Kick-off: welding positioner with tilting table

Small fabrication shops keep asking us for a machine that holds a flange, pipe or housing, tilts it and turns it under the torch. We build to order, one customer at a time, about 60 a year, so each machine must take that customer's own fixtures.

**Work**
- 680 kg on the table, chuck included, its centre of gravity up to 101.6 mm (4 in) from the table face and 101.6 mm off the turning axis.
- Tilt from flat through 135 degrees. It is set once or twice a job; a full swing may take five minutes.
- Endless turning both ways, 0.1 to 1.6 rpm, half of a single shift.
- Both axes hold their load when power fails.
- Table face no higher than 660 mm when flat, to suit loading trolleys. With the table upright, work of 450 mm radius clears floor and base.
- Any control worked by hand needs 150 N at most.
- 600 A of welding current returns through the work without harming bearings.

**Fits**
- Our 15 in three-jaw chuck: three M12 screws on a 500 mm circle, ears reaching 285 mm from the centre.
- Customers' fixtures: 50.8 mm pilot, 25.4 mm deep, with a 19 mm through hole; clamps on 1/2 in T-bolts, from 80 to 300 mm out.
- A 115 V, 15 A single-phase outlet.

**Place**
- Indoors, with spatter, grinding dust and knocks.
- Within 1.4 by 1.0 m in every working position, cords aside; 450 kg at most with chuck.
- One emergency stop on the machine and one within the welder's reach.

**Cost**
Works cost should stay under 6,500 dollars without the chuck.

**Means**
We have sheet and plate working, welding, general machining, painting and an electrical bench. Outside we can call on foundries, forges, gear cutters, heat treaters, grinders, moulders, platers and the usual catalogue houses.

## Design

**What the load does**

The load weighs 680 × 9.81 = 6.67 kN. Off the turning axis by 101.6 mm, it asks 678 N m of the rotation drive, reversing every turn. The tilt moment depends on where I put the axes, so layout comes first.

**1. Two axes that do not cross**

The table sits on a cradle that swings between two side plates. The tilt axis is 495 mm above the floor, the table face 102 mm from it, and the spindle 76 mm to one side. Flat, the face is at 597 mm. Upright, the spindle rises to 571 mm, and the nearest skid edge is 520 mm from it.

With crossing axes at 495 mm, that edge would be 453 mm away, only 3 mm beyond the largest work. With crossing axes at 571 mm, the flat table would stand at 673 mm, too high for the trolleys. The offset costs torque: the load's lever becomes √(203.6² + 177.6²) = 270 mm, or 1,802 N m, against 1,518 N m without it. I accept that.

**2. Skids instead of ballast**

At worst the load hangs 270 mm ahead of the tilt axis. The skids reach 243 mm ahead, so 6.67 kN × 27 mm = 180 N m tries to tip the machine. The frame weighs an estimated 157 kg, centred behind the axis, and resists with over 370 N m. Ballast would eat into the 450 kg. The skids also have anchor holes.

**3. Tilt by hand**

A tilt motor would need its own drive and limit switches, for a movement made once or twice a job. The cost aim rules it out.

A worm box directly on the pivot would have to give 1,802 N m. Instead, a 15-tooth pinion drives a 131-tooth sector, so the box gives 206 N m, and I chose one with 76 mm centres. Its 60:1 brings the total to 524:1.

- At 40 % efficiency the crank needs 1,802 / (524 × 0.4) = 8.6 N m, or 93 N at the grip's 92 mm radius. At 27 % when breaking away, it is 138 N.
- 135 degrees takes 197 turns, a little over three minutes at one a second.
- The worm is self-locking, so there is no brake.
- The worm lies along the side plate, which keeps the crank within 0.44 m of the centre line.

The teeth carry 1,802 / 0.262 / cos 20° = 7.3 kN, 33 mm outside the box's near bearing. On a 152 mm span that bearing takes 8.9 kN, and the 35 mm shaft sees 57 MPa in bending. Hence tapered rollers, the near one in an 85 mm nose that centres the box in a bored pad.

A plug welded into one tooth gap near each end of the sector stops the pinion.

Left open, the mesh could draw a finger in. A sheet guard welded to the side plate surrounds the pinion, ends 4 mm from the tips of the sector's teeth and laps over the sector's face. The reducer still comes out with its pinion, to the outside.

**4. Turning: spindle, bull gear and a belt**

A geared slewing ring would carry the moment, but I expect it to cost more than two catalogue tapered roller bearings. At the worst tilt the load bends the 60 mm front journal with 6.67 kN × √(174² + 101.6²) mm = 1,345 N m, or 64 MPa.

A 95-tooth gear behind the table lowers the reducer's torque to 107 N m. The teeth push with 3.8 kN, 71 mm outside that box's near bearing, and bend its 30 mm shaft with 102 MPa, reversing every turn. Both axes use the same pinion, module 4, so one batch serves both.

A gear guard open in front would leave a 19 mm gap to the table, where the gear could draw a finger in against the guard's rim. A ring of 2 mm sheet closes the front, 2 mm from the gear, and covers the teeth down to their roots. It is screwed on from behind and comes off for work on the pinion.

The motor gives 373 W at 1,750 rpm, which is 2.03 N m. Flanged straight to the worm, its 260 mm body would reach out past the side plate and strike it at full tilt. I lay it across the machine behind the cradle and join it by a belt, 56 to 160 mm. The ratio is 160/56 × 60 × 95/15 = 1,086:

- speed 1,750 / 1,086 = 1.61 rpm
- torque 2.03 × 1,086 × 0.4 = 880 N m, against 678 N m needed
- starting: 3.05 N m at the current limit and 27 % efficiency give about 890 N m.

**5. A table for the chuck and for fixtures**

The chuck's ears reach 285 mm, so the table is 610 mm square. It is faced to 12 mm after welding. Four diagonal slots, 14.3 mm wide, have channels welded behind them from 70 to 326 mm out for the T-bolt heads. The spindle's nose holds the 50.8 mm pilot and the 19 mm hole.

**6. Welding current led past the bearings**

A sprung copper shoe presses on the back of the bull gear, in a phenolic holder that insulates it from the cradle. Its face of about 580 mm² carries 600 A at 1.0 A/mm²; the 120 mm² cable carries 5.0 A/mm².

If only tied in a coil, the cable would pass a hard pull on to its lug, and that joint, worked loose at 600 A, can burn someone. A rubber-lined clamp with two M6 screws takes the pull, on a 10 mm plate welded to the back of the cradle's beam.

**7. Controls**

A thyristor drive, behind a 10 A mains fuse, feeds the 90 V motor. Stop buttons on the door and on the pendant both drop the contactor, and a resistor brakes the motor. The motor cable runs along the side plate, enters through a grommet and hangs in a loop long enough for the whole tilt.

**How it is made**

Sixty a year does not pay for casting patterns. The structure is cut plate and stock sections, welded, and machined only where something fits.

- Side plates, walls, deck: S235, laser cut; the deck is also bent.
- Skids, cross members, slot channels: sawn S235 channel.
- Cradle: S355 tube, 100 × 150 × 10 mm, with 20 mm end plates and a turned housing, bored after welding.
- Reducer pad, shelf, table: faced after welding, since welding pulls them.
- Sector and bull gear: 42CrMo4 plate, 20 mm, hobbed and left unhardened.
- Pinions: 42CrMo4, hobbed, hardened and ground.
- Spindle and pins: C45, turned; the spindle's journals are ground.
- Bushes: phosphor bronze, turned.
- Guards, box and door: thin DC01 sheet.
- Bought: both worm boxes, motor, belt, sheaves, bearings, seals, coupling, handwheel, cable clamp, chuck and electrical units.

**Order of assembly**

1. Weld, machine and paint the frame; press in the bushes.
2. Fit the tilt box with its pinion, then coupling, shaft and handwheel.
3. Weld and bore the cradle; fit bearing cups, seal and gear guard.
4. Join spindle and bull gear, insert them and set the bearings with the locknut.
5. Slide in the rotation reducer from behind and lift it onto its dowels, with the shim that sets the backlash. Then add its pinion and the gear guard's ring from the front, and after them motor, belt and cover.
6. Fit shoe and sector, hoist the cradle into mesh and push in the pivot pins from outside.
7. Fit table, chuck, control box and cables; clamp the welding cable before coiling it.

For service, the belt cover comes off with the table flat, when it stands clear of the side plate. The bull gear is greased through an 8 mm hole in the back of its guard.

**Check against the brief**

- 680 kg at the stated offsets: drives and shafts sized by the sums above, but not yet shown to last. Fatigue at the shafts' steps and keyways, and both worm boxes against their makers' limits for torque and side load, must be worked out before release; load test to be done. The cradle's own weight is not in the 1,802 N m.
- Tilt of 135 degrees: met; 136.9 between stops.
- Five minutes for a full swing: met at one turn a second.
- Endless turning both ways: met; no cable runs to the table.
- Top speed of 1.6 rpm: to be tested; the ratio gives 1.61, and belt creep can take about 1 % of that. If it falls short, a 63 mm motor sheave must replace the 56 mm one. The low end of 0.1 rpm is to be tested too, as there is no speed sensor.
- Half a shift a day in dust, spatter and knocks: to be tested; the spindle's bearings are sealed, the gears are not.
- Holding without power: both worms are self-locking; to be tested under vibration.
- Height flat: met, 597 mm. Swing: met, 520 mm.
- Hand force: to be tested; 93 N turning and 138 N breaking away expected from the load alone. The cradle's weight and the pivots' friction have still to be added; past 150 N, the handwheel must be larger.
- 600 A: the return path passes no bearing; heating, and any current straying through the bearings to earth, to be tested.
- Chuck, pilot and T-bolts: met.
- Supply: met; 10 A fuse and a 15 A plug.
- Space: met, 1.23 × 0.87 m at the worst working positions. The control box door, let down for service, adds up to 0.21 m to the length.
- Mass: met, 384 kg estimated with chuck.
- Emergency stops: met, on door and pendant.
- Cost: not costed. Hand tilt, welded plate, the shared pinion and unhardened gears serve it.

**Weak spots**

- A finger can still enter the 17 mm gap between gear guard and table, where the slot channels pass 3 mm from the guard and can pinch it. That need is missed: before release, a skirt must be worked out that closes the gap and clears the square table as it turns. The model does not have it.
- The sector's flanks see about 1,200 MPa at full load, which at best suits a short-life hand drive. The bull gear sees about 880 MPa at rated torque; its wear is to be tested. Neither stress has been set against the plate's hardness and the number of load cycles. That sum is still owed, and if it fails, the teeth must be hardened or widened.

design.py (build123d, millimetres) builds the pieces and their assembly, and ends with product, the parts list, where each made piece names the folder of its shop programs. Its other words: bodies: what moves as one, the first standing still; joins: how the copies of a body hold; joints: a tree, each at 0 in the pose drawn; after: joints that move first; holds_by: the pair that keeps a setting, or hand, or load; stops: copies that meet at the end of a range; couples: gears, screws, belts and cables; cables: drawn only; order: each copy with the way it comes from, and how far; show: about six seconds of the product at work; comes_out: pulls right out; in_place: wound, tied or threaded where it sits; carries: the load of its use; yearly: how many are made in a year; spec: the ratings, loads, sizes and flows of such a product; drives: what moves each axis; tools: tool points with their payload; unit: two parts of one bought reducer or screw. Part 1 of 4:

FILE: design.py
"""Two-axis welding positioner for 680 kg: hand tilt through a worm box and a sector, motor-driven square table."""
import math

from build123d import *


# Axes. The tilt axis runs along y over x = 0; the table stands upright, 90 degrees from flat.
AXIS_Z, SPINDLE_OFFSET, TABLE_FACE = 495, 76, 102
SPINDLE_Z = AXIS_Z + SPINDLE_OFFSET
TILT_RANGE = (-90.3, 46.55)  # from stop to stop, a little beyond the working 135 degrees
PAYLOAD_KG, LOAD_OFFSET = 680, 101.6

# Frame
SIDE_T, SIDE_IN = 12, 214
SIDE_OUT = SIDE_IN + SIDE_T
REAR_X, TOP_Z, NOSE_X, SIDE_FOOT_Z = -602, 532, -16, 20
SLOPE_TOP, SLOPE_FOOT_X = (24, -25), -320
CHANNEL_H, CHANNEL_W, CHANNEL_T, SKID_L = 102, 40, 8, 845
SKID_HOLES, SKID_HOLE_OUT = ((45, 14), (83, 10)), 26  # from each end, and diameter; the larger take 1/2 in anchors
DECK_L, DECK_T, DECK_R, DECK_LIP, WALL_INSET = 230, 8, 10, 60, 2
WALL_X, WALL_FOOT_Z = REAR_X + WALL_INSET, SIDE_FOOT_Z + CHANNEL_W
CROSS_X = (WALL_X + CHANNEL_H / 2, WALL_X + DECK_L - CHANNEL_H / 2)
DECK_NUT_X, DECK_NUT, DECK_HOLE_D = -574, (12.7, 22, 11), 14
RATING_T, RATING_PLATE, RATING_AT = 0.5, (124, 88), (-503, 254)
SERIAL_PLATE, SERIAL_AT = (146, 88), (-502, 162)
CABLE_D, CABLE_HOLE, CABLE_HOLE_D = 10, (-348, 160), 20
CLIP_X, CLIP_Z, CLIP_DROP = (-588, -397), 120, 11

# Pivots
BOSS_D, BOSS_L, BUSH_D, PIN_D, PIN_PLAY = 64, 26, 44, 35, 0.05
BUSH_BORE, BUSH_PRESS, BUSH_FLANGE_D, BUSH_FLANGE_T, BUSH_L = 35.1, 0.08, 58, 2, 27.5  # the bore closes by about 0.06 when pressed in
GREASE_AT, GREASE_HOLE_D, GREASE_GROOVE = 19, 3, (4, 1)
PIN_END_Y, PIN_FLAT, PIN_FLAT_W, CENTRE_HOLE_D = 260, 1.5, 12, 5
COLLAR_D, COLLAR_W, COLLAR_GAP, COLLAR_SCREW_R, COLLAR_SEAT = 57, 15, 0.2, 23, 8  # the collars set the cradle's end float

# Tilt gearing
PRESSURE_ANGLE, BACKLASH = 20, 0.12  # taken off each wheel
TAKE_UP = 0.2  # degrees of the tilt pinion: the table's weight rests on one flank
MODULE, SECTOR_TEETH = 4, 131
PINION_TEETH, SHIFT = 15, 0.3  # one pinion for both axes
SECTOR_T, SECTOR_OUT, SECTOR_EDGE, SECTOR_EAR_R = 20, 211, 5.5, 30
SECTOR_OPENINGS = (((-170, 36), 60), ((-16, 235), 7), ((-16, 205), 7), ((-69, -192), 12))
SECTOR_SCREWS, SECTOR_CBORE = ((-46, 121), (-10, 121), (-46, -23)), (20, 13)
SECTOR_DOWEL, DOWEL_D = (-48, 16), 10
STOP_D, STOP_R, STOP_GAPS = 6.5, 261.5, (40.5, 93.5)
TILT_PINION_ANGLE, TILT_CENTRES = 206, MODULE * (SECTOR_TEETH + PINION_TEETH) / 2
PINION_L, PINION_FACE, PINION_HUB_D, PINION_BORE, PINION_RECESS = 47, 23, 44, 25, (36, 7)
PINION_KEY, KEYWAY_TO, END_WASHER = (8, 7, 36, 4), 15.8, (34, 6)  # DIN 6885 width, height, length, depth
PINION_SEAT, PINION_GAP, PINION_HOLE_D = 39.5, 1.5, 52  # the tilt pinion's teeth lie next to the side plate, its hub inboard
PINION_GRIP = PINION_L - PINION_RECESS[1]
MESH_GUARD_R, MESH_GUARD_DEPTH, MESH_BAND_TO, MESH_COVER_TO = 46, 29, 27, 70  # the last two from the pinion's middle toward the tilt axis

# Tilt reducer, measured from the middle of its output shaft and from the face of its foot
WORM_RATIO, WORM_D, INPUT_D, WHEEL_SEAT_STEP = 60, 27, 16, 8
WORM_BEARING, OUTPUT_BEARING, TILT_BEARING = (20, 47, 14), (30, 62, 16), (35, 62, 18)  # 6204, 6206, and tapered rollers 32007 X on the tilt output
WORM_SEAL, OUTPUT_SEAL, TILT_SEAL = (20, 35, 6), (30, 47, 7), (35, 52, 7)
TILT_PILOT, TILT_BEARING_AT = (85, 22), -13  # a nose centres the reducer in its pad and carries the near bearing up to the pinion
PAD_T, PAD_MARGIN = 12, 4
TILT_FOOT, TILT_FOOT_MID, TILT_BOLT_PITCH = (180, 276, 18), 18, (150, 240)
TILT_CASE, TILT_CASE_FROM, TILT_CASE_WALL = (176, 216, 100), 49, 10
TILT_WORM_CENTRES, TILT_WORM_SPAN, TILT_INPUT_END = 76, 78, 150
TILT_WORM_PLANE, TILT_FACE = TILT_CASE_FROM + TILT_CASE[2] / 2, TILT_CASE_FROM + TILT_CASE[2]
TILT_COVER_D, TILT_PANEL = 162, (150, 96, 1.5)

# Crank
SUPPORT_X, SUPPORT_T, SUPPORT_H, SUPPORT_OVER = -598, 25, 42, 21
CRANK_BUSH_D, CRANK_BUSH_FLANGE, CRANK_PLAY, CRANK_L = 22, (28, 3), 0.05, 234
CRANK_BUSH_BORE, CRANK_BUSH_PRESS = 16.2, 0.06  # wide, as the coupling is rigid
SMALL_KEY, COUPLING_KEY, CRANK_KEY_AT, SHAFT_GAP = (5, 5, 25, 3), (5, 5, 50, 3), 20, 1  # DIN 6885
COUPLING_D, COUPLING_L, COUPLING_SCREWS, COUPLING_SCREW_R = 30, 58, (-21, -8, 8, 21), 11
WHEEL_D, WHEEL_RIM, WHEEL_HUB, WHEEL_DISH, WHEEL_X = 203, (17, 27), (52, 44), 36, -604
GRIP_R, GRIP_L, SPOKES, KEY_ANGLE = 92, 82, (60, 180, 300), 261

# Cradle
BEAM_W, BEAM_H, BEAM_T, BEAM_R, BEAM_FRONT, BEAM_TOP = 100, 150, 10, 20, 38, 632
BEAM_X, BEAM_Z = BEAM_FRONT - BEAM_W / 2, BEAM_TOP - BEAM_H / 2
END_T, END_TOP, END_BELOW, END_CORNER = 20, 634, 40, 12
BEAM_FROM, BEAM_TO = -SECTOR_OUT + SECTOR_T + END_T, SECTOR_OUT - END_T
SET_SCREW_SINK = 26
RISER_W, RISER_L, RISER_X = 40, 115, -21  # square bar behind the shelf's front screws, with 5 mm fillet welds all round to beam and shelf
SHELF, SHELF_T, SHELF_PITCH = (156, 128), 12, (130, 100)
SHELF_DOWEL, SHELF_DOWELS, SHELF_DOWEL_DEPTH = (8, 16), ((65, -25), (-65, 25)), 8  # they locate the rotation reducer
SHIM_T = 1
SHELF_Z = BEAM_TOP - BEAM_H - RISER_W - SHELF_T

# Spindle: places along x
HOUSING_D, HOUSING_FROM, HOUSING_TO, HOUSING_BORE, HOUSING_PLAY = 100, -86, 47, 68, 0.2
HOUSING_COLLAR, CAGE_RELIEF = (110, 3), (78, 4)  # the collar is welded down on the beam's front wall
HOUSING_NIPPLE_X, NIPPLE_ACCESS_D = -20, 20
FRONT_BEARING, FRONT_SEAT = (60, 85, 17, 14), 21  # 32912: bore, outside, width, cup width
REAR_BEARING, REAR_SEAT = (45, 75, 20, 15.5), -53  # 32009 X
JOURNAL_PRESS, JOURNAL_SLIP, JOURNAL_FILLET, CUP_PRESS = 0.02, 0.015, 1, 0.04  # the front cone is pressed on; the rear one slides, for the locknut to set it
V_RING_SECTION, V_RING_BODY, V_RING_STRETCH = 6, 4, 2.5  # VA-100
SPINDLE_END, SPINDLE_WAIST, SPINDLE_PITCH, TAB_SLOT = -88, 56, 1.5, (6, 2.5)
SEAL_RING_T, TAB_WASHER_T, LOCKNUT = 0.5, 1.25, (65, 10)  # MB 9, KM 9
FLANGE_D, FLANGE_T, FLANGE_PCD, FLANGE_SCREWS, HUB_D, NOSE_D, SPIGOT_PLAY = 112, 12, 92, 8, 70, 70, 0.04
PILOT_D, PILOT_DEPTH, THROUGH_D = 50.8, 25.4, 19  # 2 in pilot, 3/4 in through

# Rotation gearing
GEAR_TEETH, GEAR_BACK, GEAR_T = 95, 49, 20
GEAR_FRONT = GEAR_BACK + GEAR_T
ROTATION_PINION_ANGLE, ROTATION_CENTRES = 282, MODULE * (GEAR_TEETH + PINION_TEETH) / 2
REDUCER_X, ROTATION_WORM_CENTRES, ROTATION_WORM_SPAN, ROTATION_BOSS = -54, 67, 56, 71
ROTATION_CASE, ROTATION_CASE_BELOW, ROTATION_FOOT_T, INPUT_FLANGE_PCD = (124, 100), 102, 12, 72
SMALL_SHEAVE, LARGE_SHEAVE, SHEAVE_W, SHEAVE_HUB, BELT_Y = 56, 160, 16, (36, 14), 162  # XPZ, datum diameters

# Motor and belt guard
BELT_CENTRES, BELT_ANGLE = 185, 150
MOTOR_PLATE_Y, MOTOR_PLATE_T, MOTOR_PLATE_R, BELT_GUARD_FROM = 125, 6, 100, 8  # the guard's lower end is centred this far from the worm, clear of the gear guard
MOTOR_SLIDE, MOTOR_RING_T, SHAFT_SLOT_W = (-15, 10), 4, 24  # in to fit the belt, out to tighten it
MOTOR_FACE_Y, BELT_GUARD_MID, BELT_GUARD_SPAN = MOTOR_PLATE_Y - MOTOR_RING_T, (BELT_CENTRES + BELT_GUARD_FROM) / 2, BELT_CENTRES - BELT_GUARD_FROM
MOTOR_PILOT, MOTOR_PCD, MOTOR_SHAFT, MOTOR_KEY = 114.3, 149.2, (15.875, 52.3), (4.76, 4.76, 25, 2.7)  # NEMA 56C
MOTOR_SCREW, MOTOR_SCREW_L, MOTOR_SCREW_PITCH = 9.525, 25.4, 25.4 / 16  # 3/8-16 x 1
MOTOR_D, MOTOR_L, MOTOR_COWL, MOTOR_FLANGE_D, MOTOR_LUG_R = 140, 260, (154, 50), 152, 11
BRUSH_COVER, NAME_PLATE, MOTOR_TOP = (36, 90, 1.5), (70, 36, 0.8), BELT_ANGLE - 90  # each: length, arc in degrees, thickness
TERMINAL_BOX, TERMINAL_BOX_AT = (56, 62, 24), 130
GUARD_T, BAND_PLAY, BELT_COVER_Y, POST_D, POST_OFFSET = 2, 0.3, 206, 14, 82
POST_L, POST_SPIGOT, POST_THREAD = BELT_COVER_Y - MOTOR_PLATE_Y - MOTOR_PLATE_T, (8, 5), 14

# Gear guard and welding ground
GUARD_X, GUARD_R, GUARD_Z, GUARD_DEPTH, SEAM_GAP = 42, 241, 532, 29, 0.4
RING_BORE, RING_POST_D, RING_POSTS = 362, 14, [(y, z) for y in (-149, 149) for z in (354, 710)]  # the bore clears the table's spacers, and the ring covers the teeth to their roots
GUARD_GREASE_AT, GUARD_GREASE_D = (95, 736), 8  # behind the teeth, and too small for a finger
WINDOW_W, WINDOW_Z = 190, (632, 700)
GUARD_SCREWS = [(y, z) for y in (-150, 150) for z in (515, 595)]
SPACER_D, SPACER_L, GUARD_HEAD_HOLE_D, GUARD_BORE = 20, GUARD_X - BEAM_FRONT, 12, 116  # the screws' heads sink through the disc, clear of the gear
HOLDER_X, HOLDER_Y, HOLDER_L, HOLDER_W, HOLDER_H, HOLDER_R = -44, -65, 36, 40, 70, 3
HOLDER_FOOT, HOLDER_PITCH, HOLDER_FLOOR, SPARE_HOLE = (74, 10), (20, 57), 6, (-13, 72)
SHOE_D, SHOE_L, SHOE_RISE, SHOE_PLAY, SHOE_BOLT_X, SHOE_FLAT = 30, 79, 49, 0.2, 17, (11, 57)  # the flat: above the axis, and its length
TROUGH_L, TROUGH_H = 74, SHOE_RISE + 8  # the holder runs on under the lug, and guides the shoe to 19 mm from the gear
SPRING_D, SPRING_WIRE, SPRING_FITTED, SPRING_FREE, SPRING_POCKET = 16, 2, 26, 38, (17, 18)
GROUND_CABLE_D, LUG_W, LUG_T, LUG_BARREL = 21, 25, 4, (22, 16)
TAIL_AT, TAIL_L, TAIL_ANGLE = (-220, 86, 560), 50, 140  # the tinned free end, for the welder's work lead
SADDLE_AT, SADDLE_ANGLE, SADDLE_RISE = (-97, 109, 627), 17.5, 13.5  # where the welding cable is clamped, its slope there, and its height over the plate
SADDLE_FOOT, SADDLE_PITCH, SADDLE_PLATE, SADDLE_PLATE_Z = (14, 56, 2.5), 44, (53, 100, 10), 610
SADDLE_SCREWS = [(0, side * SADDLE_PITCH / 2) for side in (-1, 1)]

# Table
TABLE_W, TABLE_T = 610, 12
TABLE_BACK = TABLE_FACE - TABLE_T
SLOT_W, SLOT_FROM, SLOT_EYE_AT, SLOT_EYE_D = 14.3, 61, 345, 34  # 9/16 in throat for 1/2 in bolts
SLOT_CHANNEL, SLOT_CHANNEL_FROM, SLOT_CHANNEL_TO = (32, 14, 4), 70, 326  # 24 x 10 inside, the head space of a 1/2 in T-slot to ASME B5.1
TABLE_SCREW_ALONG, TABLE_SCREW_ASIDE, TABLE_SPACER_D = 162, 33, 25
DIAGONALS = (45, 135, 225, 315)

# Gripper chuck, measured from the table's face
CHUCK_PCD, CHUCK_EAR, CHUCK_DRUM, CHUCK_ARMS = 500, (70, 13), (250, 98), (60, 180, 300)
ARM_R, ARM_W, ARM_FROM, ARM_TO = 236, 74, 40, 118
SLIDE_W, SLIDE_H, SLIDE_R, SLIDE_HOLES = 38, 24, (48, 244), (72, 105, 138, 171, 204, 226)
JAW_W, JAW_STEPS, JAW_FROM = 60, ((66, 198), (100, 179), (134, 160)), 26

# Control box, measured from the middle of its back, as seen from the rear
BOX_W, BOX_DEPTH, BOX_T, BOX_R, BOX_Z = 254, 152, 1.5, 1.5, 326
DOOR_W, DOOR_LIP, DOOR_GAP, GASKET_T, GASKET_W = 261, 13, 2.7, 4, 10
DOOR_FACE = BOX_DEPTH + DOOR_GAP + BOX_T
CLAMP_X, CLAMP_W, CLAMP_SEAT, CLAMP_RISE, CLAMP_H, CLAMP_GRIP = 85, 19, 135, 14, 20, 12
LUG_SHEET, LUG_FOOT = 2.5, 18
HINGE_KNUCKLES, HINGE_PITCH, HINGE_D, HINGE_PIN_D, HINGE_PLAY, DOOR_OPEN = 9, 25, 6, 3, 0.3, 131  # continuous hinge under the box; the door lets down to the floor
HINGE_L, HINGE_AT, HINGE_LEAVES = HINGE_KNUCKLES * HINGE_PITCH, (-(DOOR_W + HINGE_D) / 2, 140), (24, 14)
STOP_AT, STOP_HOLE_D, SHROUD = (-49, 83), 22.5, (68, 14, 2)  # IEC 60947 22 mm mounting
GLAND_X, GLAND_Z, GLAND_HOLE_D = (-80, -35, 80), 60, 16.5
PANEL_W, PANEL_T, PANEL_PITCH = 228, 4, 206
WALL_SCREWS = [(0, side * PANEL_PITCH / 2) for side in (-1, 1)]  # they hold the box before the panel goes in
PANEL_FACE = BOX_T + SPACER_L + PANEL_T
PANEL_UNITS = {  # middle, pitch of the two screws, turn
    "Speed drive": ((-42, 61), 98, 0), "Transformer": ((60, 72), 62, 0), "Braking resistor": ((62, 27), 66, 0),
    "Contactor": ((-30, -42), 62, 90), "Fuse block": ((-84, -40), 66, 90), "Mains filter": ((52, -93), 72, 0), "Terminal strip": ((-50, -98), 64, 0)}
UNIT_FOOT_T, EARTH_STUD_D, EARTH_AT, DOOR_EARTH_AT = 3, 5, (-103, -84), (-90, -90)
FRAME_EARTH_AT, EARTH_NOTCH = (-107, -28), (16, 34)
BOARD, BOARD_T, BOARD_AT, BOARD_PITCH, STANDOFF_L = (114, 86), 1.6, (55, -30), (104, 76), 10
BOARD_PLUGS = {"J1": (40, 35), "J2": (12, 35), "J3": (51, -16), "J4": (-50, 0), "J5": (-21, -33), "J6": (-16, 36), "J7": (20, -36)}
BOARD_PEGS = {3: [(BOARD_PLUGS["J5"][0] + 3.2, BOARD_PLUGS["J5"][1] + side * 6.2) for side in (-1, 1)], 2.7: [(-40, -15.1)]}  # of the motor's header and the fuse holder

# What lies on the floor
PENDANT_AT, JUNCTION_AT, PLUG_AT = (70, 140), (-125, 338), (-470, 330)
JUNCTION, JUNCTION_LID, JUNCTION_FLANGE, JUNCTION_PORT_Z = (108, 102, 76), 8, (90, 138, 3), 42
PEDAL_AT = (-250, -60)

# Standard screws: head diameter, head height, key
SOCKET_HEADS = {4: (7, 4, 3), 5: (8.5, 5, 4), 6: (10, 6, 5), 8: (13, 8, 6), MOTOR_SCREW: (14.3, 9.5, 7.94), 10: (16, 10, 8), 12: (18, 12, 10)}
SUNK_HEADS = {8: (17.9, 4.96, 5), 12: (26.9, 7.44, 8)}
WASHER, MOTOR_WASHER, SPRING_WASHER, TOOTHED_WASHER, EARTH_LUG_T = (6.4, 12, 1.6), (10.5, 20, 2), (10.5, 23, 2.5), (5.3, 10, 0.6), 1
PAN_HEADS = {3: (5.6, 2.4), 4: (8, 3.1), 5: (9.5, 3.7)}
CLEARANCE = {3: 3.4, 4: 4.5, 5: 5.5, 6: 6.6, 8: 9, 10: 11, 12: 13.5}
PITCH = {3: 0.5, 4: 0.7, 5: 0.8, 6: 1, 8: 1.25, 10: 1.5, 12: 1.75}
UP, DOWN = (Align.CENTER, Align.CENTER, Align.MIN), (Align.CENTER, Align.CENTER, Align.MAX)


def polar(radius, angle):
    return radius * math.cos(math.radians(angle)), radius * math.sin(math.radians(angle))


def around(diameter, count, start=0):
    return [polar(diameter / 2, start + 360 * k / count) for k in range(count)]


def corners(pitch, middle=(0, 0)):
    return [(middle[0] + i * pitch[0] / 2, middle[1] + j * pitch[1] / 2) for i, j in ((-1, -1), (1, -1), (1, 1), (-1, 1))]


# Places that follow from the sizes
TILT_PINION_AT = polar(TILT_CENTRES, TILT_PINION_ANGLE)
TILT_BOLTS = corners(TILT_BOLT_PITCH, (0, TILT_FOOT_MID))
CRANK_Y, CRANK_Z = -SIDE_OUT - PAD_T - TILT_WORM_PLANE, AXIS_Z + TILT_PINION_AT[1] + TILT_WORM_CENTRES
COUPLING_X = TILT_PINION_AT[0] - TILT_INPUT_END - SHAFT_GAP / 2
CRANK_X, GRIP_AT = COUPLING_X - SHAFT_GAP / 2 - CRANK_L, polar(GRIP_R, SPOKES[2])
REDUCER_Y, REDUCER_Z = polar(ROTATION_CENTRES, ROTATION_PINION_ANGLE)[0], SPINDLE_Z + polar(ROTATION_CENTRES, ROTATION_PINION_ANGLE)[1]
WORM_Z = REDUCER_Z - ROTATION_WORM_CENTRES
MOTOR_X, MOTOR_Z = REDUCER_X + polar(BELT_CENTRES, BELT_ANGLE)[0], WORM_Z + polar(BELT_CENTRES, BELT_ANGLE)[1]
MOTOR_BOLTS = around(MOTOR_PCD, 4)
POSTS = [(BELT_CENTRES / 2, side * POST_OFFSET) for side in (-1, 1)]
INPUT_BOLTS = around(INPUT_FLANGE_PCD, 4, 45)
TABLE_SCREWS = [polar(math.hypot(TABLE_SCREW_ALONG, TABLE_SCREW_ASIDE), a + side * math.degrees(math.atan2(TABLE_SCREW_ASIDE, TABLE_SCREW_ALONG))) for a in DIAGONALS for side in (-1, 1)]
FLANGE_BOLTS, CHUCK_BOLTS = around(FLANGE_PCD, FLANGE_SCREWS, 180 / FLANGE_SCREWS), around(CHUCK_PCD, 3)
HOLDER_SCREWS = corners(HOLDER_PITCH, (HOLDER_X + HOLDER_L / 2, HOLDER_Y))
BOX_SCREWS, BOARD_SCREWS = corners((PANEL_PITCH, PANEL_PITCH)), corners(BOARD_PITCH, BOARD_AT)
UNIT_SCREWS = [(x + polar(side * pitch / 2, turn)[0], y + polar(side * pitch / 2, turn)[1]) for (x, y), pitch, turn in PANEL_UNITS.values() for side in (-1, 1)]
REAR_WALL_TAPS = {6: BOX_SCREWS + WALL_SCREWS, 5: [(-FRAME_EARTH_AT[0], FRAME_EARTH_AT[1])]}
DRIVE_PLATE_TAPS = {10: [(TILT_PINION_AT[0] + x, TILT_PINION_AT[1] + y) for x, y in TILT_BOLTS], 5: [(x, CLIP_Z - AXIS_Z) for x in CLIP_X]}


# ---------------------------------------------------------------- sketches
def half_section(points, plane=Plane.XZ):
    """The section of a turned piece, from (diameter, z) points."""
    with BuildSketch(plane) as section:
        with BuildLine():
            Polyline([(d / 2, z) for d, z in points], close=True)
        make_face()
    return section.sketch


def sleeve(outside, bore, length, edge):
    """Outer and inner contour of a plain ring with broken edges."""
    return ([(outside - 2 * edge, 0), (outside, edge), (outside, length - edge), (outside - 2 * edge, length)],
            [(bore + 2 * edge, 0), (bore, edge), (bore, length - edge), (bore + 2 * edge, length)])


def turned(outer, inner=None):
    """The closed section between two contours that both rise in z."""
    return half_section(outer + (inner[::-1] if inner else [(0, outer[-1][1]), (0, outer[0][1])]))


def bent_strip(points, thickness, radius, plane=Plane.XZ):
    """The section of bent sheet, from the corners of its middle line."""
    with BuildSketch(plane) as section:
        with BuildLine():
            FilletPolyline(points, radius=radius + thickness / 2)
        trace(line_width=thickness)
    return section.sketch


def channel_section(width, height, wall):
    """A channel with its back on y = 0."""
    with BuildSketch() as section:
        Rectangle(width, height, align=(Align.CENTER, Align.MIN))
        with Locations((0, wall)):
            Rectangle(width - 2 * wall, height, align=(Align.CENTER, Align.MIN), mode=Mode.SUBTRACT)
    return section.sketch


def tip_radius(teeth, shift):
    return MODULE * (teeth / 2 + 1 + shift)


def gear_outline(teeth, shift):
    """Involute teeth, the first on +x."""
    angle = math.radians(PRESSURE_ANGLE)
    base, tip = MODULE * teeth / 2 * math.cos(angle), tip_radius(teeth, shift)
    root = tip - 2.25 * MODULE
    involute = lambda a: math.tan(a) - a
    at_base = (math.pi / 2 + 2 * shift * math.tan(angle) - BACKLASH / MODULE) / teeth + involute(angle)
    start = max(base, root)
    flank = [(r, math.degrees(at_base - involute(math.acos(min(base / r, 1))))) for r in (start + (tip - start) * (k / 4) ** 1.5 for k in range(5))]
    foot, top, pitch = flank[0][1], flank[-1][1], 360 / teeth
    with BuildLine() as tooth:
        for side in (-1, 1):
            Spline([polar(r, side * half) for r, half in flank])
            if root < base:
                Line(polar(root, side * foot), polar(base, side * foot))
        ThreePointArc(polar(tip, -top), (tip, 0), polar(tip, top))
        ThreePointArc(polar(root, foot), polar(root, pitch / 2), polar(root, pitch - foot))
    return Face(Wire([edge.rotate(Axis.Z, k * pitch) for k in range(teeth) for edge in tooth.edges()]))


def mesh_angle(direction, wheel_teeth):
    """How far a pinion that lies in that direction from its wheel is turned to mesh."""
    return direction + 180 + (0.5 + direction * wheel_teeth / 360 % 1) * 360 / PINION_TEETH


def keyseat(key, shaft_d, at):
    """The floor of a keyseat on the +x side of a shaft along z."""
    with BuildSketch(Plane.YZ.offset(shaft_d / 2 - key[3])) as seat:
        with Locations((0, at)):
            SlotOverall(key[2], key[0], rotation=90)
    return seat.sketch


def keyway_to(bore, key):
    return bore / 2 + key[1] - key[3] + 0.3


def keyed_bore(bore, key):
    with BuildSketch() as hole:
        Circle(bore / 2)
        Rectangle(keyway_to(bore, key), key[0], align=(Align.MIN, Align.CENTER))
    return hole.sketch


def obround(radius):
    """The outline of the belt guard: the worm at the origin, the motor along +x."""
    with BuildSketch() as outline:
        with Locations((BELT_GUARD_MID, 0)):
            SlotCenterToCenter(BELT_GUARD_SPAN, 2 * radius)
    return outline.sketch


# ---------------------------------------------------------------- frame
def make_skid():
    with BuildPart() as skid:
        extrude(channel_section(CHANNEL_H, CHANNEL_W, CHANNEL_T), SKID_L / 2, both=True)
        for from_end, d in SKID_HOLES:
            with BuildSketch(Plane.YZ):
                with Locations([(SKID_HOLE_OUT, side * (SKID_L / 2 - from_end)) for side in (-1, 1)]):
                    Circle(d / 2)
            extrude(amount=CHANNEL_H, mode=Mode.SUBTRACT)
    return skid.part


def make_cross_member():
    with BuildPart() as member:
        extrude(channel_section(CHANNEL_H, CHANNEL_W, CHANNEL_T), SIDE_IN, both=True)
    return member.part


def side_outline():
    """Measured from the tilt axis."""
    top, foot = TOP_Z - AXIS_Z, SIDE_FOOT_Z - AXIS_Z
    with BuildSketch() as outline:
        with BuildLine():
            Polyline((REAR_X, top), (REAR_X, foot), (SLOPE_FOOT_X, foot), (SLOPE_FOOT_X, CHANNEL_H - AXIS_Z), SLOPE_TOP, (0, 0), (NOSE_X, 0), (NOSE_X, top), close=True)
        make_face()
        Circle(BOSS_D / 2 + 0.15, mode=Mode.SUBTRACT)
    return outline.sketch


def make_idle_plate():
    with BuildPart() as plate:
        extrude(side_outline(), SIDE_T)
    return plate.part


def make_drive_plate():
    with BuildPart() as plate:
        extrude(side_outline(), SIDE_T)
        with Locations(TILT_PINION_AT):
            Hole(TILT_PILOT[0] / 2 + 1)
        with Locations((CABLE_HOLE[0], CABLE_HOLE[1] - AXIS_Z)):
            Hole(CABLE_HOLE_D / 2)
        for d, places in DRIVE_PLATE_TAPS.items():
            with Locations(places):
                Hole(d / 2)
    return plate.part


def make_deck():
    """Deck and front lip in one; z runs down from the deck's top, x forward from the rear wall's back."""
    front, mid = DECK_L - DECK_T / 2, DECK_T / 2
    with BuildPart() as deck:
        extrude(bent_strip([(SIDE_T, mid), (front, mid), (front, DECK_LIP)], DECK_T, DECK_R), SIDE_IN, both=True)
        with Locations((DECK_NUT_X - WALL_X, 0)):
            Hole(DECK_HOLE_D / 2)
    return deck.part


def make_rear_wall():
    """Measured from the middle of the control box."""
    with BuildPart() as wall:
        with Locations((0, WALL_FOOT_Z - BOX_Z)):
            Box(2 * SIDE_IN, TOP_Z - WALL_FOOT_Z, SIDE_T, align=(Align.CENTER, Align.MIN, Align.MIN))
        for d, places in REAR_WALL_TAPS.items():
            with Locations(places):
                Hole(d / 2)
    return wall.part


def make_front_wall():
    with BuildPart() as wall:
        Box(2 * SIDE_IN, TOP_Z - DECK_LIP - WALL_FOOT_Z, SIDE_T, align=(Align.CENTER, Align.MIN, Align.MIN))
    return wall.part


def make_reducer_pad():
    """Faced and bored after welding."""
    with BuildPart() as pad:
        with BuildSketch():
            with Locations((0, TILT_FOOT_MID)):
                RectangleRounded(TILT_FOOT[0] + 2 * PAD_MARGIN, TILT_FOOT[1] + 2 * PAD_MARGIN, 6)
        extrude(amount=PAD_T)
        with Locations((0, 0, PAD_T)):
            CounterSinkHole(TILT_PILOT[0] / 2, TILT_PILOT[0] / 2 + 1, counter_sink_angle=90)
        with Locations(TILT_BOLTS):
            Hole(PAD_T / 2)
    return pad.part


def make_shaft_support():
    with BuildPart() as support:
        with Locations((-SUPPORT_OVER, 0)):
            Box(SUPPORT_OVER - CRANK_Y - SIDE_OUT, SUPPORT_H, SUPPORT_T, align=(Align.MIN, Align.CENTER, Align.MIN))
        with Locations((0, 0, SUPPORT_T)):
            CounterSinkHole(CRANK_BUSH_D / 2, CRANK_BUSH_D / 2 + 0.5, counter_sink_angle=90)
    return support.part


def make_rating_plate(size=RATING_PLATE):
    with BuildPart() as plate:
        with BuildSketch():
            RectangleRounded(*size, 3)
        extrude(amount=RATING_T)
    return plate.part


def make_serial_plate():
    return make_rating_plate(SERIAL_PLATE)


# ---------------------------------------------------------------- pivots
BOSS_CONTOURS = sleeve(BOSS_D, BUSH_D, BOSS_L, 1)


def make_pivot_boss():
    with BuildPart() as boss:
        revolve(turned(*BOSS_CONTOURS), Axis.Z)
        with BuildSketch(Plane.YZ):
            with Locations((0, GREASE_AT)):
                Circle(3)
        extrude(amount=BOSS_D, mode=Mode.SUBTRACT)
    return boss.part


def flanged_bush(bore, d, flange_d, flange_t, length):
    """Contours of a bush whose flange bears at z = 0."""
    end = length - flange_t
    return ([(flange_d - 1, -flange_t), (flange_d, 0.5 - flange_t), (flange_d, 0), (d, 0), (d, end - 1), (d - 1, end)],
            [(bore + 1, -flange_t), (bore, 0.5 - flange_t), (bore, end - 0.5), (bore + 1, end)])


PIVOT_BUSH_CONTOURS = flanged_bush(BUSH_BORE, BUSH_D + BUSH_PRESS, BUSH_FLANGE_D, BUSH_FLANGE_T, BUSH_L)
CRANK_BUSH_CONTOURS = flanged_bush(CRANK_BUSH_BORE, CRANK_BUSH_D + CRANK_BUSH_PRESS, *CRANK_BUSH_FLANGE, SUPPORT_T + CRANK_BUSH_FLANGE[1])


def make_pivot_bush():
    with BuildPart() as bush:
        revolve(turned(*PIVOT_BUSH_CONTOURS), Axis.Z)
        with Locations((0, 0, GREASE_AT)):
            Cylinder(PIN_D / 2 + GREASE_GROOVE[1], GREASE_GROOVE[0], mode=Mode.SUBTRACT)
            Cylinder(GREASE_HOLE_D / 2, BUSH_D, rotation=(0, 90, 0), align=UP, mode=Mode.SUBTRACT)
    return bush.part


def make_crank_bush():
    with BuildPart() as bush:
        revolve(turned(*CRANK_BUSH_CONTOURS), Axis.Z)
    return bush.part


def rod(d, length, edge=1):
    return [(d - 2 * edge, 0), (d, edge), (d, length - edge), (d - 2 * edge, length)]


DRIVE_PIN_L, IDLE_PIN_L = PIN_END_Y + BEAM_FROM, PIN_END_Y - BEAM_TO


def make_drive_pin(length=DRIVE_PIN_L):
    with BuildPart() as pin:
        revolve(turned(rod(PIN_D - PIN_PLAY, length)), Axis.Z)
        with Locations((PIN_D / 2 - PIN_FLAT, 0, END_T / 2)):
            Box(PIN_D, PIN_D, PIN_FLAT_W, align=(Align.MIN, Align.CENTER, Align.CENTER), mode=Mode.SUBTRACT)  # for the set screw
        with Locations((0, 0, length)):
            Cone(0, CENTRE_HOLE_D / 2, CENTRE_HOLE_D / 2, align=DOWN, mode=Mode.SUBTRACT)
    return pin.part


def make_idle_pin():
    return make_drive_pin(IDLE_PIN_L)


# ---------------------------------------------------------------- tilt drive
def make_crank_shaft():
    with BuildPart() as shaft:
        revolve(turned(rod(INPUT_D - CRANK_PLAY, CRANK_L)), Axis.Z)
        extrude(keyseat(SMALL_KEY, INPUT_D, CRANK_KEY_AT), INPUT_D, mode=Mode.SUBTRACT)
        extrude(keyseat(COUPLING_KEY, INPUT_D, COUPLING_X - CRANK_X), INPUT_D, mode=Mode.SUBTRACT)
    return shaft.part


def pinion_contours(bore=PINION_BORE):
    tip, floor = 2 * tip_radius(PINION_TEETH, SHIFT), PINION_GRIP
    return ([(PINION_HUB_D - 2, 0), (PINION_HUB_D, 1), (PINION_HUB_D, PINION_L - PINION_FACE), (tip - 2, PINION_L - PINION_FACE), (tip, PINION_L - PINION_FACE + 1), (tip, PINION_L - 1), (tip - 2, PINION_L)],
            [(bore + 1, 0), (bore, 0.5), (bore, floor - 0.5), (bore + 1, floor), (PINION_RECESS[0], floor), (PINION_RECESS[0], PINION_L - 0.5), (PINION_RECESS[0] + 1, PINION_L)])


def make_pinion():
    with BuildPart() as pinion:
        revolve(turned(*pinion_contours()), Axis.Z)
        extrude(gear_outline(PINION_TEETH, SHIFT), PINION_L, dir=(0, 0, 1), mode=Mode.INTERSECT)
        Box(KEYWAY_TO, PINION_KEY[0], PINION_L, align=(Align.MIN, Align.CENTER, Align.MIN), mode=Mode.SUBTRACT)
    return pinion.part


END_WASHER_CONTOURS = (rod(*END_WASHER, 0.5), [(CLEARANCE[8], 0), (CLEARANCE[8], END_WASHER[1] - (SUNK_HEADS[8][0] - CLEARANCE[8]) / 2), (SUNK_HEADS[8][0], END_WASHER[1])])


def make_end_washer():
    with BuildPart() as washer:
        revolve(turned(*END_WASHER_CONTOURS), Axis.Z)
    return washer.part


def sector_outline(rim):
    with BuildSketch() as outline:
        add(rim)
        with Locations((SECTOR_EDGE, 0)):
            Rectangle(TABLE_W, TABLE_W, align=(Align.MIN, Align.CENTER), mode=Mode.SUBTRACT)
        Circle(SECTOR_EAR_R)
        for place, d in SECTOR_OPENINGS:
            with Locations(place):
                Circle(d / 2, mode=Mode.SUBTRACT)
    return outline.sketch


def make_sector():
    with BuildPart() as sector:
        extrude(sector_outline(gear_outline(SECTOR_TEETH, -SHIFT)), SECTOR_T, dir=(0, 0, 1))
        with Locations((0, 0, SECTOR_T)):
            CounterSinkHole(PIN_D / 2, PIN_D / 2 + 0.5, counter_sink_angle=90)
            with Locations(SECTOR_SCREWS):
                CounterBoreHole(CLEARANCE[12] / 2, SECTOR_CBORE[0] / 2, SECTOR_CBORE[1])
            with Locations(SECTOR_DOWEL):
                Hole(DOWEL_D / 2)
    return sector.part


def make_stop_plug():
    """Fills one tooth gap, so that the pinion can go no further."""
    with BuildPart() as plug:
        Cylinder(STOP_D / 2, SECTOR_T, align=UP)
    return plug.part


def mesh_outline(radius, reach):
    """Round the tilt pinion, and straight on toward the tilt axis, which lies on -x."""
    with BuildSketch() as outline:
        with BuildLine():
            Polyline((0, radius), (-reach, radius), (-reach, -radius), (0, -radius))
            ThreePointArc((0, -radius), (radius, 0), (0, radius))
        make_face()
    return outline.sketch


def make_mesh_cover():
    """Laps over the sector's face; the pinion's hub passes through it."""
    with BuildPart() as cover:
        extrude(mesh_outline(MESH_GUARD_R, MESH_COVER_TO), GUARD_T)
        Hole(PINION_HOLE_D / 2)
    return cover.part


def make_mesh_band():
    """Stands on the side plate and ends just short of the sector's teeth."""
    with BuildPart() as band:
        extrude(mesh_outline(MESH_GUARD_R + GUARD_T, MESH_BAND_TO), MESH_GUARD_DEPTH)
        extrude(mesh_outline(MESH_GUARD_R, MESH_BAND_TO + 1), MESH_GUARD_DEPTH, mode=Mode.SUBTRACT)
    return band.part


# ---------------------------------------------------------------- cradle
BEAM_TOP_TAPS = {6: HOLDER_SCREWS, 10: [SPARE_HOLE]}


def make_beam():
    """Along y, with the origin on the middle line of the tube."""
    with BuildPart() as beam:
        with BuildSketch(Plane.XZ.offset(-BEAM_TO)):
            RectangleRounded(BEAM_W, BEAM_H, BEAM_R)
            RectangleRounded(BEAM_W - 2 * BEAM_T, BEAM_H - 2 * BEAM_T, BEAM_R - BEAM_T, mode=Mode.SUBTRACT)
        extrude(amount=BEAM_TO - BEAM_FROM)
        with Locations((0, 0, SPINDLE_Z - BEAM_Z)):
            Cylinder((HOUSING_D + HOUSING_PLAY) / 2, BEAM_W, rotation=(0, 90, 0), mode=Mode.SUBTRACT)
        with BuildSketch(Plane.YZ):
            with Locations([(y, z - BEAM_Z) for y, z in GUARD_SCREWS]):
                Circle(3)
        extrude(amount=BEAM_W, mode=Mode.SUBTRACT)
        with BuildSketch():
            for d, places in BEAM_TOP_TAPS.items():
                with Locations([(x - BEAM_X, y) for x, y in places]):
                    Circle(d / 2)
            with Locations((HOUSING_NIPPLE_X - BEAM_X, 0)):
                Circle(NIPPLE_ACCESS_D / 2)
        extrude(amount=BEAM_H, mode=Mode.SUBTRACT)
    return beam.part


def end_outline():
    """Measured from the tilt axis."""
    with BuildSketch() as outline:
        with Locations((BEAM_X, -END_BELOW)):
            Rectangle(BEAM_W, END_TOP - AXIS_Z + END_BELOW, align=(Align.CENTER, Align.MIN))
        fillet(outline.vertices().group_by(Axis.Y)[0], END_CORNER)
    return outline.sketch


def make_idle_end(for_sector=False):
    rear = BEAM_FRONT - BEAM_W
    with BuildPart() as plate:
        extrude(end_outline(), END_T)
        Hole(PIN_D / 2)
        with Locations(Plane((rear, 0, END_T / 2), z_dir=(-1, 0, 0))):
            CounterBoreHole(4, CLEARANCE[8] / 2, SET_SCREW_SINK, -rear)
        if for_sector:
            with Locations(SECTOR_SCREWS):
                Hole(6)
            with Locations(SECTOR_DOWEL):
                Hole(DOWEL_D / 2)
    return plate.part


def make_drive_end():
    return make_idle_end(for_sector=True)


def make_riser():
    with BuildPart() as riser:
        with BuildSketch():
            Rectangle(RISER_W, RISER_W)
        extrude(amount=RISER_L / 2, both=True)
    return riser.part


def make_shelf():
    """Its underside is faced after welding."""
    with BuildPart() as shelf:
        with BuildSketch():
            RectangleRounded(*SHELF, 2)
        extrude(amount=SHELF_T)
        with Locations(corners(SHELF_PITCH)):
            Hole(5)
        with Locations(SHELF_DOWELS):
            Cylinder(SHELF_DOWEL[0] / 2, SHELF_DOWEL_DEPTH + 1, align=UP, mode=Mode.SUBTRACT)
    return shelf.part


def make_shim():
    with BuildPart() as shim:
        with BuildSketch():
            RectangleRounded(*SHELF, 2)
        extrude(amount=SHIM_T)
        with Locations(corners(SHELF_PITCH)):
            Hole(CLEARANCE[10] / 2)
        with Locations(SHELF_DOWELS):
            Hole(CLEARANCE[SHELF_DOWEL[0]] / 2)
    return shim.part


COLLAR_TO = BEAM_FRONT + HOUSING_COLLAR[1]


def housing_contours(stock=0):
    rear, front, middle = (d - 2 * stock for d in (REAR_BEARING[1] - CUP_PRESS, FRONT_BEARING[1] - CUP_PRESS, HOUSING_BORE))
    collar, relief = HOUSING_COLLAR[0], FRONT_SEAT - CAGE_RELIEF[1]
    return ([(HOUSING_D - 2, HOUSING_FROM), (HOUSING_D, HOUSING_FROM + 1), (HOUSING_D, BEAM_FRONT), (collar, BEAM_FRONT), (collar, COLLAR_TO - 0.5), (collar - 1, COLLAR_TO),
             (HOUSING_D, COLLAR_TO), (HOUSING_D, HOUSING_TO - 1), (HOUSING_D - 2, HOUSING_TO)],
            [(rear + 2 + 2 * stock, HOUSING_FROM), (rear, HOUSING_FROM + 1 + stock), (rear, REAR_SEAT), (middle, REAR_SEAT), (middle, relief), (CAGE_RELIEF[0], relief), (CAGE_RELIEF[0], FRONT_SEAT),
             (front, FRONT_SEAT), (front, HOUSING_TO - 1 - stock), (front + 2 + 2 * stock, HOUSING_TO)])


def make_spindle_housing():
    with BuildPart() as housing:
        revolve(turned(*housing_contours()), Axis.Z)
        with Locations((0, 0, HOUSING_NIPPLE_X)):
            Cylinder(3, HOUSING_D, rotation=(-90, 0, 0), align=UP, mode=Mode.SUBTRACT)
    return housing.part


THREAD_TO, SPINDLE_SHOULDER = REAR_SEAT - REAR_BEARING[2] + 4, FRONT_SEAT + FRONT_BEARING[2]


def spindle_contours(stock=0):
    rear, front, hub, nose = (d + 2 * stock for d in (REAR_BEARING[0] - JOURNAL_SLIP, FRONT_BEARING[0] + JOURNAL_PRESS, HUB_D - SPIGOT_PLAY, NOSE_D - SPIGOT_PLAY))
    thread_d, shoulder, flange = REAR_BEARING[0], SPINDLE_SHOULDER - stock, GEAR_FRONT + FLANGE_T
    return ([(thread_d - 3, SPINDLE_END), (thread_d, SPINDLE_END + 1.5), (thread_d, THREAD_TO - 3.5), (thread_d - 2.4, THREAD_TO - 3), (thread_d - 2.4, THREAD_TO - 0.6), (rear, THREAD_TO + 0.6),
             (rear, REAR_SEAT + 4), (SPINDLE_WAIST, REAR_SEAT + 24), (SPINDLE_WAIST, FRONT_SEAT - 8), (front, FRONT_SEAT - 1), (front, shoulder),
             (hub - 2 - 2 * stock, shoulder), (hub, SPINDLE_SHOULDER + 1), (hub, GEAR_FRONT), (FLANGE_D - 1, GEAR_FRONT), (FLANGE_D, GEAR_FRONT + 0.5), (FLANGE_D, flange - 0.5), (FLANGE_D - 1, flange),
             (nose, flange), (nose, TABLE_FACE - 1), (nose - 2, TABLE_FACE)],
            [(THROUGH_D, SPINDLE_END), (THROUGH_D, TABLE_FACE - PILOT_DEPTH), (PILOT_D, TABLE_FACE - PILOT_DEPTH), (PILOT_D, TABLE_FACE - 1), (PILOT_D + 2, TABLE_FACE)])


def make_spindle():
    with BuildPart() as spindle:
        revolve(turned(*spindle_contours()), Axis.Z)
        at_shoulder = spindle.edges().filter_by(GeomType.CIRCLE).filter_by_position(Axis.Z, SPINDLE_SHOULDER - 0.1, SPINDLE_SHOULDER + 0.1)
        fillet(at_shoulder.sort_by(SortBy.RADIUS)[0], JOURNAL_FILLET)
        with Locations(FLANGE_BOLTS):
            Hole(CLEARANCE[8] / 2)
        with BuildSketch(Plane.YZ.offset(REAR_BEARING[0] / 2 - TAB_SLOT[1])):
            with Locations((0, SPINDLE_END)):
                SlotOverall(2 * (THREAD_TO - SPINDLE_END), TAB_SLOT[0], rotation=90)
        extrude(amount=TAB_SLOT[0], mode=Mode.SUBTRACT)
    return spindle.part


def make_bull_gear():
    with BuildPart() as gear:
        extrude(gear_outline(GEAR_TEETH, -SHIFT), GEAR_T, dir=(0, 0, 1))
        with Locations((0, 0, GEAR_T)):
            CounterSinkHole(HUB_D / 2, HUB_D / 2 + 1, counter_sink_angle=90)
        with Locations(FLANGE_BOLTS):
            Hole(4)
        with Locations(TABLE_SCREWS):
            Hole(6)
    return gear.part


def make_guard_disc():
    """Its middle lies below the spindle, so that it covers the pinion too. A ring closes the other side, and the teeth are greased through a hole."""
    with BuildPart() as disc:
        with BuildSketch():
            Circle(GUARD_R)
            with Locations((0, WINDOW_Z[0] - GUARD_Z)):
                Rectangle(WINDOW_W, WINDOW_Z[1] - WINDOW_Z[0], align=(Align.CENTER, Align.MIN), mode=Mode.SUBTRACT)
        extrude(amount=GUARD_T)
        with Locations((0, SPINDLE_Z - GUARD_Z)):
            Hole(GUARD_BORE / 2)
        with Locations((REDUCER_Y, REDUCER_Z - GUARD_Z)):
            Hole(PINION_HOLE_D / 2)
        with Locations([(y, z - GUARD_Z) for y, z in GUARD_SCREWS]):
            Hole(GUARD_HEAD_HOLE_D / 2)
        with Locations([(y, z - GUARD_Z) for y, z in RING_POSTS]):
            Hole(CLEARANCE[6] / 2)
        with Locations((GUARD_GREASE_AT[0], GUARD_GREASE_AT[1] - GUARD_Z)):
            Hole(GUARD_GREASE_D / 2)
    return disc.part


def make_guard_band():
    with BuildPart() as band:
        with BuildSketch():
            Circle(GUARD_R + GUARD_T)
            Circle(GUARD_R, mode=Mode.SUBTRACT)
            Rectangle(SEAM_GAP, 2 * GUARD_R, align=(Align.CENTER, Align.MAX), mode=Mode.SUBTRACT)
        extrude(amount=GUARD_DEPTH)
    return band.part


def make_guard_ring():
    """Covers the teeth from the front; it goes on after the pinion."""
    with BuildPart() as front:
        with BuildSketch():
            Circle(GUARD_R + GUARD_T)
            with Locations((0, SPINDLE_Z - GUARD_Z)):
                Circle(RING_BORE / 2, mode=Mode.SUBTRACT)
        extrude(amount=GUARD_T)
    return front.part


def make_ring_post():
    return ring(6, RING_POST_D, GUARD_DEPTH - GUARD_T)


SPACER_CONTOURS = sleeve(SPACER_D, CLEARANCE[6], SPACER_L, 0.3)


def make_spacer():
    with BuildPart() as spacer:
        revolve(turned(*SPACER_CONTOURS), Axis.Z)
    return spacer.part


MOTOR_PLATE_BOLTS = [(x * math.cos(math.radians(BELT_ANGLE)) + y * math.sin(math.radians(BELT_ANGLE)), y * math.cos(math.radians(BELT_ANGLE)) - x * math.sin(math.radians(BELT_ANGLE))) for x, y in INPUT_BOLTS]


def make_motor_plate():
    """Back of the belt guard; the motor slides on it to tighten the belt."""
    travel = MOTOR_SLIDE[1] - MOTOR_SLIDE[0]
    with BuildPart() as plate:
        extrude(obround(MOTOR_PLATE_R), MOTOR_PLATE_T)
        with BuildSketch():
            with Locations((BELT_CENTRES + sum(MOTOR_SLIDE) / 2, 0)):
                SlotCenterToCenter(travel, SHAFT_SLOT_W)
                with Locations(MOTOR_BOLTS):
                    SlotCenterToCenter(travel, CLEARANCE[10])
            Circle(SHEAVE_HUB[0] / 2)
            with Locations(MOTOR_PLATE_BOLTS):
                Circle(CLEARANCE[8] / 2)
            with Locations(POSTS):
                Circle(POST_SPIGOT[0] / 2 + 0.15)
        extrude(amount=MOTOR_PLATE_T, mode=Mode.SUBTRACT)
    return plate.part


def make_motor_ring():
    """Takes the motor's pilot, so that the plate needs no wide opening between its bolt slots."""
    with BuildPart() as packing:
        with BuildSketch():
            Circle(MOTOR_FLANGE_D / 2)
            for turn in (0, 90):
                RectangleRounded(MOTOR_PCD + 2 * MOTOR_LUG_R, 2 * MOTOR_LUG_R, 8, rotation=turn)
        extrude(amount=MOTOR_RING_T)
        Hole(MOTOR_PILOT / 2 + 0.2)
        with Locations(MOTOR_BOLTS):
            Hole(CLEARANCE[10] / 2)
    return packing.part


def make_belt_cover():
    with BuildPart() as cover:
        extrude(obround(MOTOR_PLATE_R + BAND_PLAY), GUARD_T)
        with Locations(POSTS):
            Hole(CLEARANCE[6] / 2)
    return cover.part


BELT_BAND_W = BELT_COVER_Y + GUARD_T - MOTOR_PLATE_Y


def make_belt_band():
    with BuildPart() as band:
        extrude(obround(MOTOR_PLATE_R + BAND_PLAY + GUARD_T), BELT_BAND_W)
        extrude(obround(MOTOR_PLATE_R + BAND_PLAY), BELT_BAND_W, mode=Mode.SUBTRACT)
        with Locations((BELT_GUARD_MID, 0)):
            Box(SEAM_GAP, 2 * MOTOR_PLATE_R, BELT_BAND_W, align=(Align.CENTER, Align.MIN, Align.MIN), mode=Mode.SUBTRACT)
    return band.part


POST_CONTOUR = [(POST_SPIGOT[0] - 1, -POST_SPIGOT[1]), (POST_SPIGOT[0], 0.5 - POST_SPIGOT[1]), (POST_SPIGOT[0], 0), *rod(POST_D, POST_L, 0.5)]


def make_cover_post():
    with BuildPart() as post:
        revolve(turned(POST_CONTOUR), Axis.Z)
        with Locations((0, 0, POST_L)):
            Hole(3, POST_THREAD)
            Hole((6 - PITCH[6]) / 2, POST_THREAD + 4)
    return post.part


# ---------------------------------------------------------------- welding ground
def holder_outline():
    with BuildSketch() as outline:
        Rectangle(*HOLDER_FOOT, align=(Align.CENTER, Align.MIN))
        Rectangle(HOLDER_W, HOLDER_H, align=(Align.CENTER, Align.MIN))
        fillet(outline.vertices().group_by(Axis.Y)[-1], HOLDER_R)
    return outline.sketch


def make_shoe_holder():
    """Insulates the shoe from the cradle; z runs toward the bull gear."""
    with BuildPart() as holder:
        extrude(holder_outline(), HOLDER_L)
        Box(HOLDER_W, TROUGH_H, TROUGH_L, align=(Align.CENTER, Align.MIN, Align.MIN))
        with Locations((0, SHOE_RISE, HOLDER_FLOOR)):
            Cylinder((SHOE_D + SHOE_PLAY) / 2, TROUGH_L, align=UP, mode=Mode.SUBTRACT)
        with BuildSketch(Plane.XZ):
            with Locations([(y - HOLDER_Y, x - HOLDER_X) for x, y in HOLDER_SCREWS]):
                Circle(CLEARANCE[6] / 2)
        extrude(amount=-HOLDER_H, mode=Mode.SUBTRACT)
    return holder.part


SHOE_X, SHOE_CONTOUR = GEAR_BACK - SHOE_L, rod(SHOE_D, SHOE_L)


def make_ground_shoe():
    with BuildPart() as shoe:
        revolve(turned(SHOE_CONTOUR), Axis.Z)
        with Locations((0, SHOE_FLAT[0], SHOE_L)):
            Box(SHOE_D, SHOE_D, SHOE_FLAT[1], align=(Align.CENTER, Align.MIN, Align.MAX), mode=Mode.SUBTRACT)
        Cylinder(SPRING_POCKET[0] / 2, SPRING_POCKET[1], align=UP, mode=Mode.SUBTRACT)
        with Locations((0, 0, SHOE_BOLT_X - SHOE_X)):
            Cylinder(5, 2 * SHOE_D, rotation=(90, 0, 0), mode=Mode.SUBTRACT)
    return shoe.part


def make_shoe_spring():
    return ring(SPRING_D - 2 * SPRING_WIRE, SPRING_D, SPRING_FITTED)


def make_saddle_plate():
    """Welded to the back of the beam; the cable's saddle bears at z = 0."""
    with BuildPart() as plate:
        with BuildSketch():
            with Locations((BEAM_FRONT - BEAM_W - SADDLE_AT[0], SADDLE_PLATE_Z - SADDLE_AT[2])):
                RectangleRounded(*SADDLE_PLATE[:2], 3, align=(Align.MAX, Align.CENTER))
        extrude(amount=-SADDLE_PLATE[2])
        with Locations([polar(y, SADDLE_ANGLE + 90) for _, y in SADDLE_SCREWS]):
            Hole(3)
    return plate.part


def make_cable_saddle():
    """The cable runs along x; the foot bears at z = 0."""
    width, length, thickness = SADDLE_FOOT
    with BuildPart() as saddle:
        with BuildSketch(Plane.YZ):
            Rectangle(length, thickness, align=(Align.CENTER, Align.MIN))
            with Locations((0, SADDLE_RISE)):
                Circle(SADDLE_RISE - 0.5)
            with Locations((0, SADDLE_RISE)):
                Circle(GROUND_CABLE_D / 2 + 0.3, mode=Mode.SUBTRACT)
        extrude(amount=width / 2, both=True)
        with Locations(SADDLE_SCREWS):
            Hole(CLEARANCE[6] / 2)
    return saddle.part


# ---------------------------------------------------------------- table
def table_outline():
    with BuildSketch() as outline:
        RectangleRounded(TABLE_W, TABLE_W, 2)
        with PolarLocations((SLOT_FROM + SLOT_EYE_AT) / 2, 4, DIAGONALS[0]):
            SlotCenterToCenter(SLOT_EYE_AT - SLOT_FROM, SLOT_W, mode=Mode.SUBTRACT)
        with PolarLocations(SLOT_EYE_AT, 4, DIAGONALS[0]):
            Circle(SLOT_EYE_D / 2, mode=Mode.SUBTRACT)
    return outline.sketch


def make_table():
    """Its face is machined after channels and spacers are welded on."""
    with BuildPart() as table:
        extrude(table_outline(), TABLE_T)
        Hole(NOSE_D / 2)
        with Locations([(x, y, TABLE_T) for x, y in TABLE_SCREWS]):
            CounterSinkHole(CLEARANCE[12] / 2, SUNK_HEADS[12][0] / 2, counter_sink_angle=90)
        with Locations(CHUCK_BOLTS):
            Hole(6)
    return table.part


def make_slot_channel():
    with BuildPart() as channel:
        extrude(channel_section(*SLOT_CHANNEL), SLOT_CHANNEL_TO - SLOT_CHANNEL_FROM)
    return channel.part

TABLE_SPACER_CONTOURS = sleeve(TABLE_SPACER_D, CLEARANCE[12], TABLE_BACK - GEAR_FRONT, 0.5)


def make_table_spacer():
    with BuildPart() as spacer:
        revolve(turned(*TABLE_SPACER_CONTOURS), Axis.Z)
    return spacer.part


# ---------------------------------------------------------------- control box
CORNER_GAP = 0.2


def tray(width, depth):
    """A square of sheet with four sides bent up."""
    # The corners are welded shut before painting; the beads aren't drawn
    half, zone = (width - BOX_T) / 2, BOX_T + BOX_R
    with BuildPart() as pan:
        for plane in (Plane.XZ, Plane.YZ):
            extrude(bent_strip([(-half, depth), (-half, BOX_T / 2), (half, BOX_T / 2), (half, depth)], BOX_T, BOX_R, plane), width / 2 - zone, both=True)
        with BuildSketch(Plane.XY.offset(zone + BOX_T)):
            with PolarLocations(half, 4):
                Rectangle(BOX_T, width - 2 * (BOX_T + CORNER_GAP))
        extrude(amount=depth - zone - BOX_T)
    return pan.part


def make_control_box():
    with BuildPart() as box:
        add(tray(BOX_W, BOX_DEPTH))
        with Locations(BOX_SCREWS + WALL_SCREWS):
            Hole(CLEARANCE[6] / 2)
        with Locations(FRAME_EARTH_AT):
            Hole(CLEARANCE[5] / 2)
        with BuildSketch(Plane.XZ):
            with Locations([(x, GLAND_Z) for x in GLAND_X]):
                Circle(GLAND_HOLE_D / 2)
        extrude(amount=BOX_W, mode=Mode.SUBTRACT)
    return box.part


DOOR_HOLES = (((-STOP_AT[0], STOP_AT[1]), STOP_HOLE_D), ((-DOOR_EARTH_AT[0], DOOR_EARTH_AT[1]), EARTH_STUD_D))


def make_door():
    with BuildPart() as door:
        add(tray(DOOR_W, DOOR_LIP))
        for place, d in DOOR_HOLES:
            with Locations(place):
                Hole(d / 2)
    return door.part


def make_door_gasket():
    outside = DOOR_W - 2 * (BOX_T + CORNER_GAP)
    with BuildPart() as gasket:
        with BuildSketch():
            Rectangle(outside, outside)
            RectangleRounded(outside - 2 * GASKET_W, outside - 2 * GASKET_W, 4, mode=Mode.SUBTRACT)
        extrude(amount=GASKET_T)
    return gasket.part


def make_clamp_lug():
    with BuildPart() as lug:
        extrude(bent_strip([(-LUG_FOOT, LUG_SHEET / 2), (-LUG_SHEET / 2, LUG_SHEET / 2), (-LUG_SHEET / 2, CLAMP_H)], LUG_SHEET, LUG_SHEET), CLAMP_W / 2, both=True)
        with Locations((0, 0, CLAMP_RISE)):
            Cylinder(CLEARANCE[5] / 2, 2 * LUG_SHEET, rotation=(0, 90, 0), mode=Mode.SUBTRACT)
    return lug.part


CLIP_WEB = (DOOR_W - BOX_W) / 2 + 0.5  # above the side of the box


def make_door_clip():
    reach, mid = DOOR_FACE - CLAMP_SEAT, BOX_T / 2
    with BuildPart() as clip:
        extrude(bent_strip([(mid, CLAMP_H - CLIP_WEB), (mid, mid), (reach + mid, mid), (reach + mid, -CLAMP_GRIP)], BOX_T, BOX_R), CLAMP_W / 2, both=True)
        with Locations((0, 0, CLAMP_RISE - CLIP_WEB)):
            Cylinder(CLEARANCE[5] / 2, 2 * BOX_T, rotation=(0, 90, 0), mode=Mode.SUBTRACT)
    return clip.part
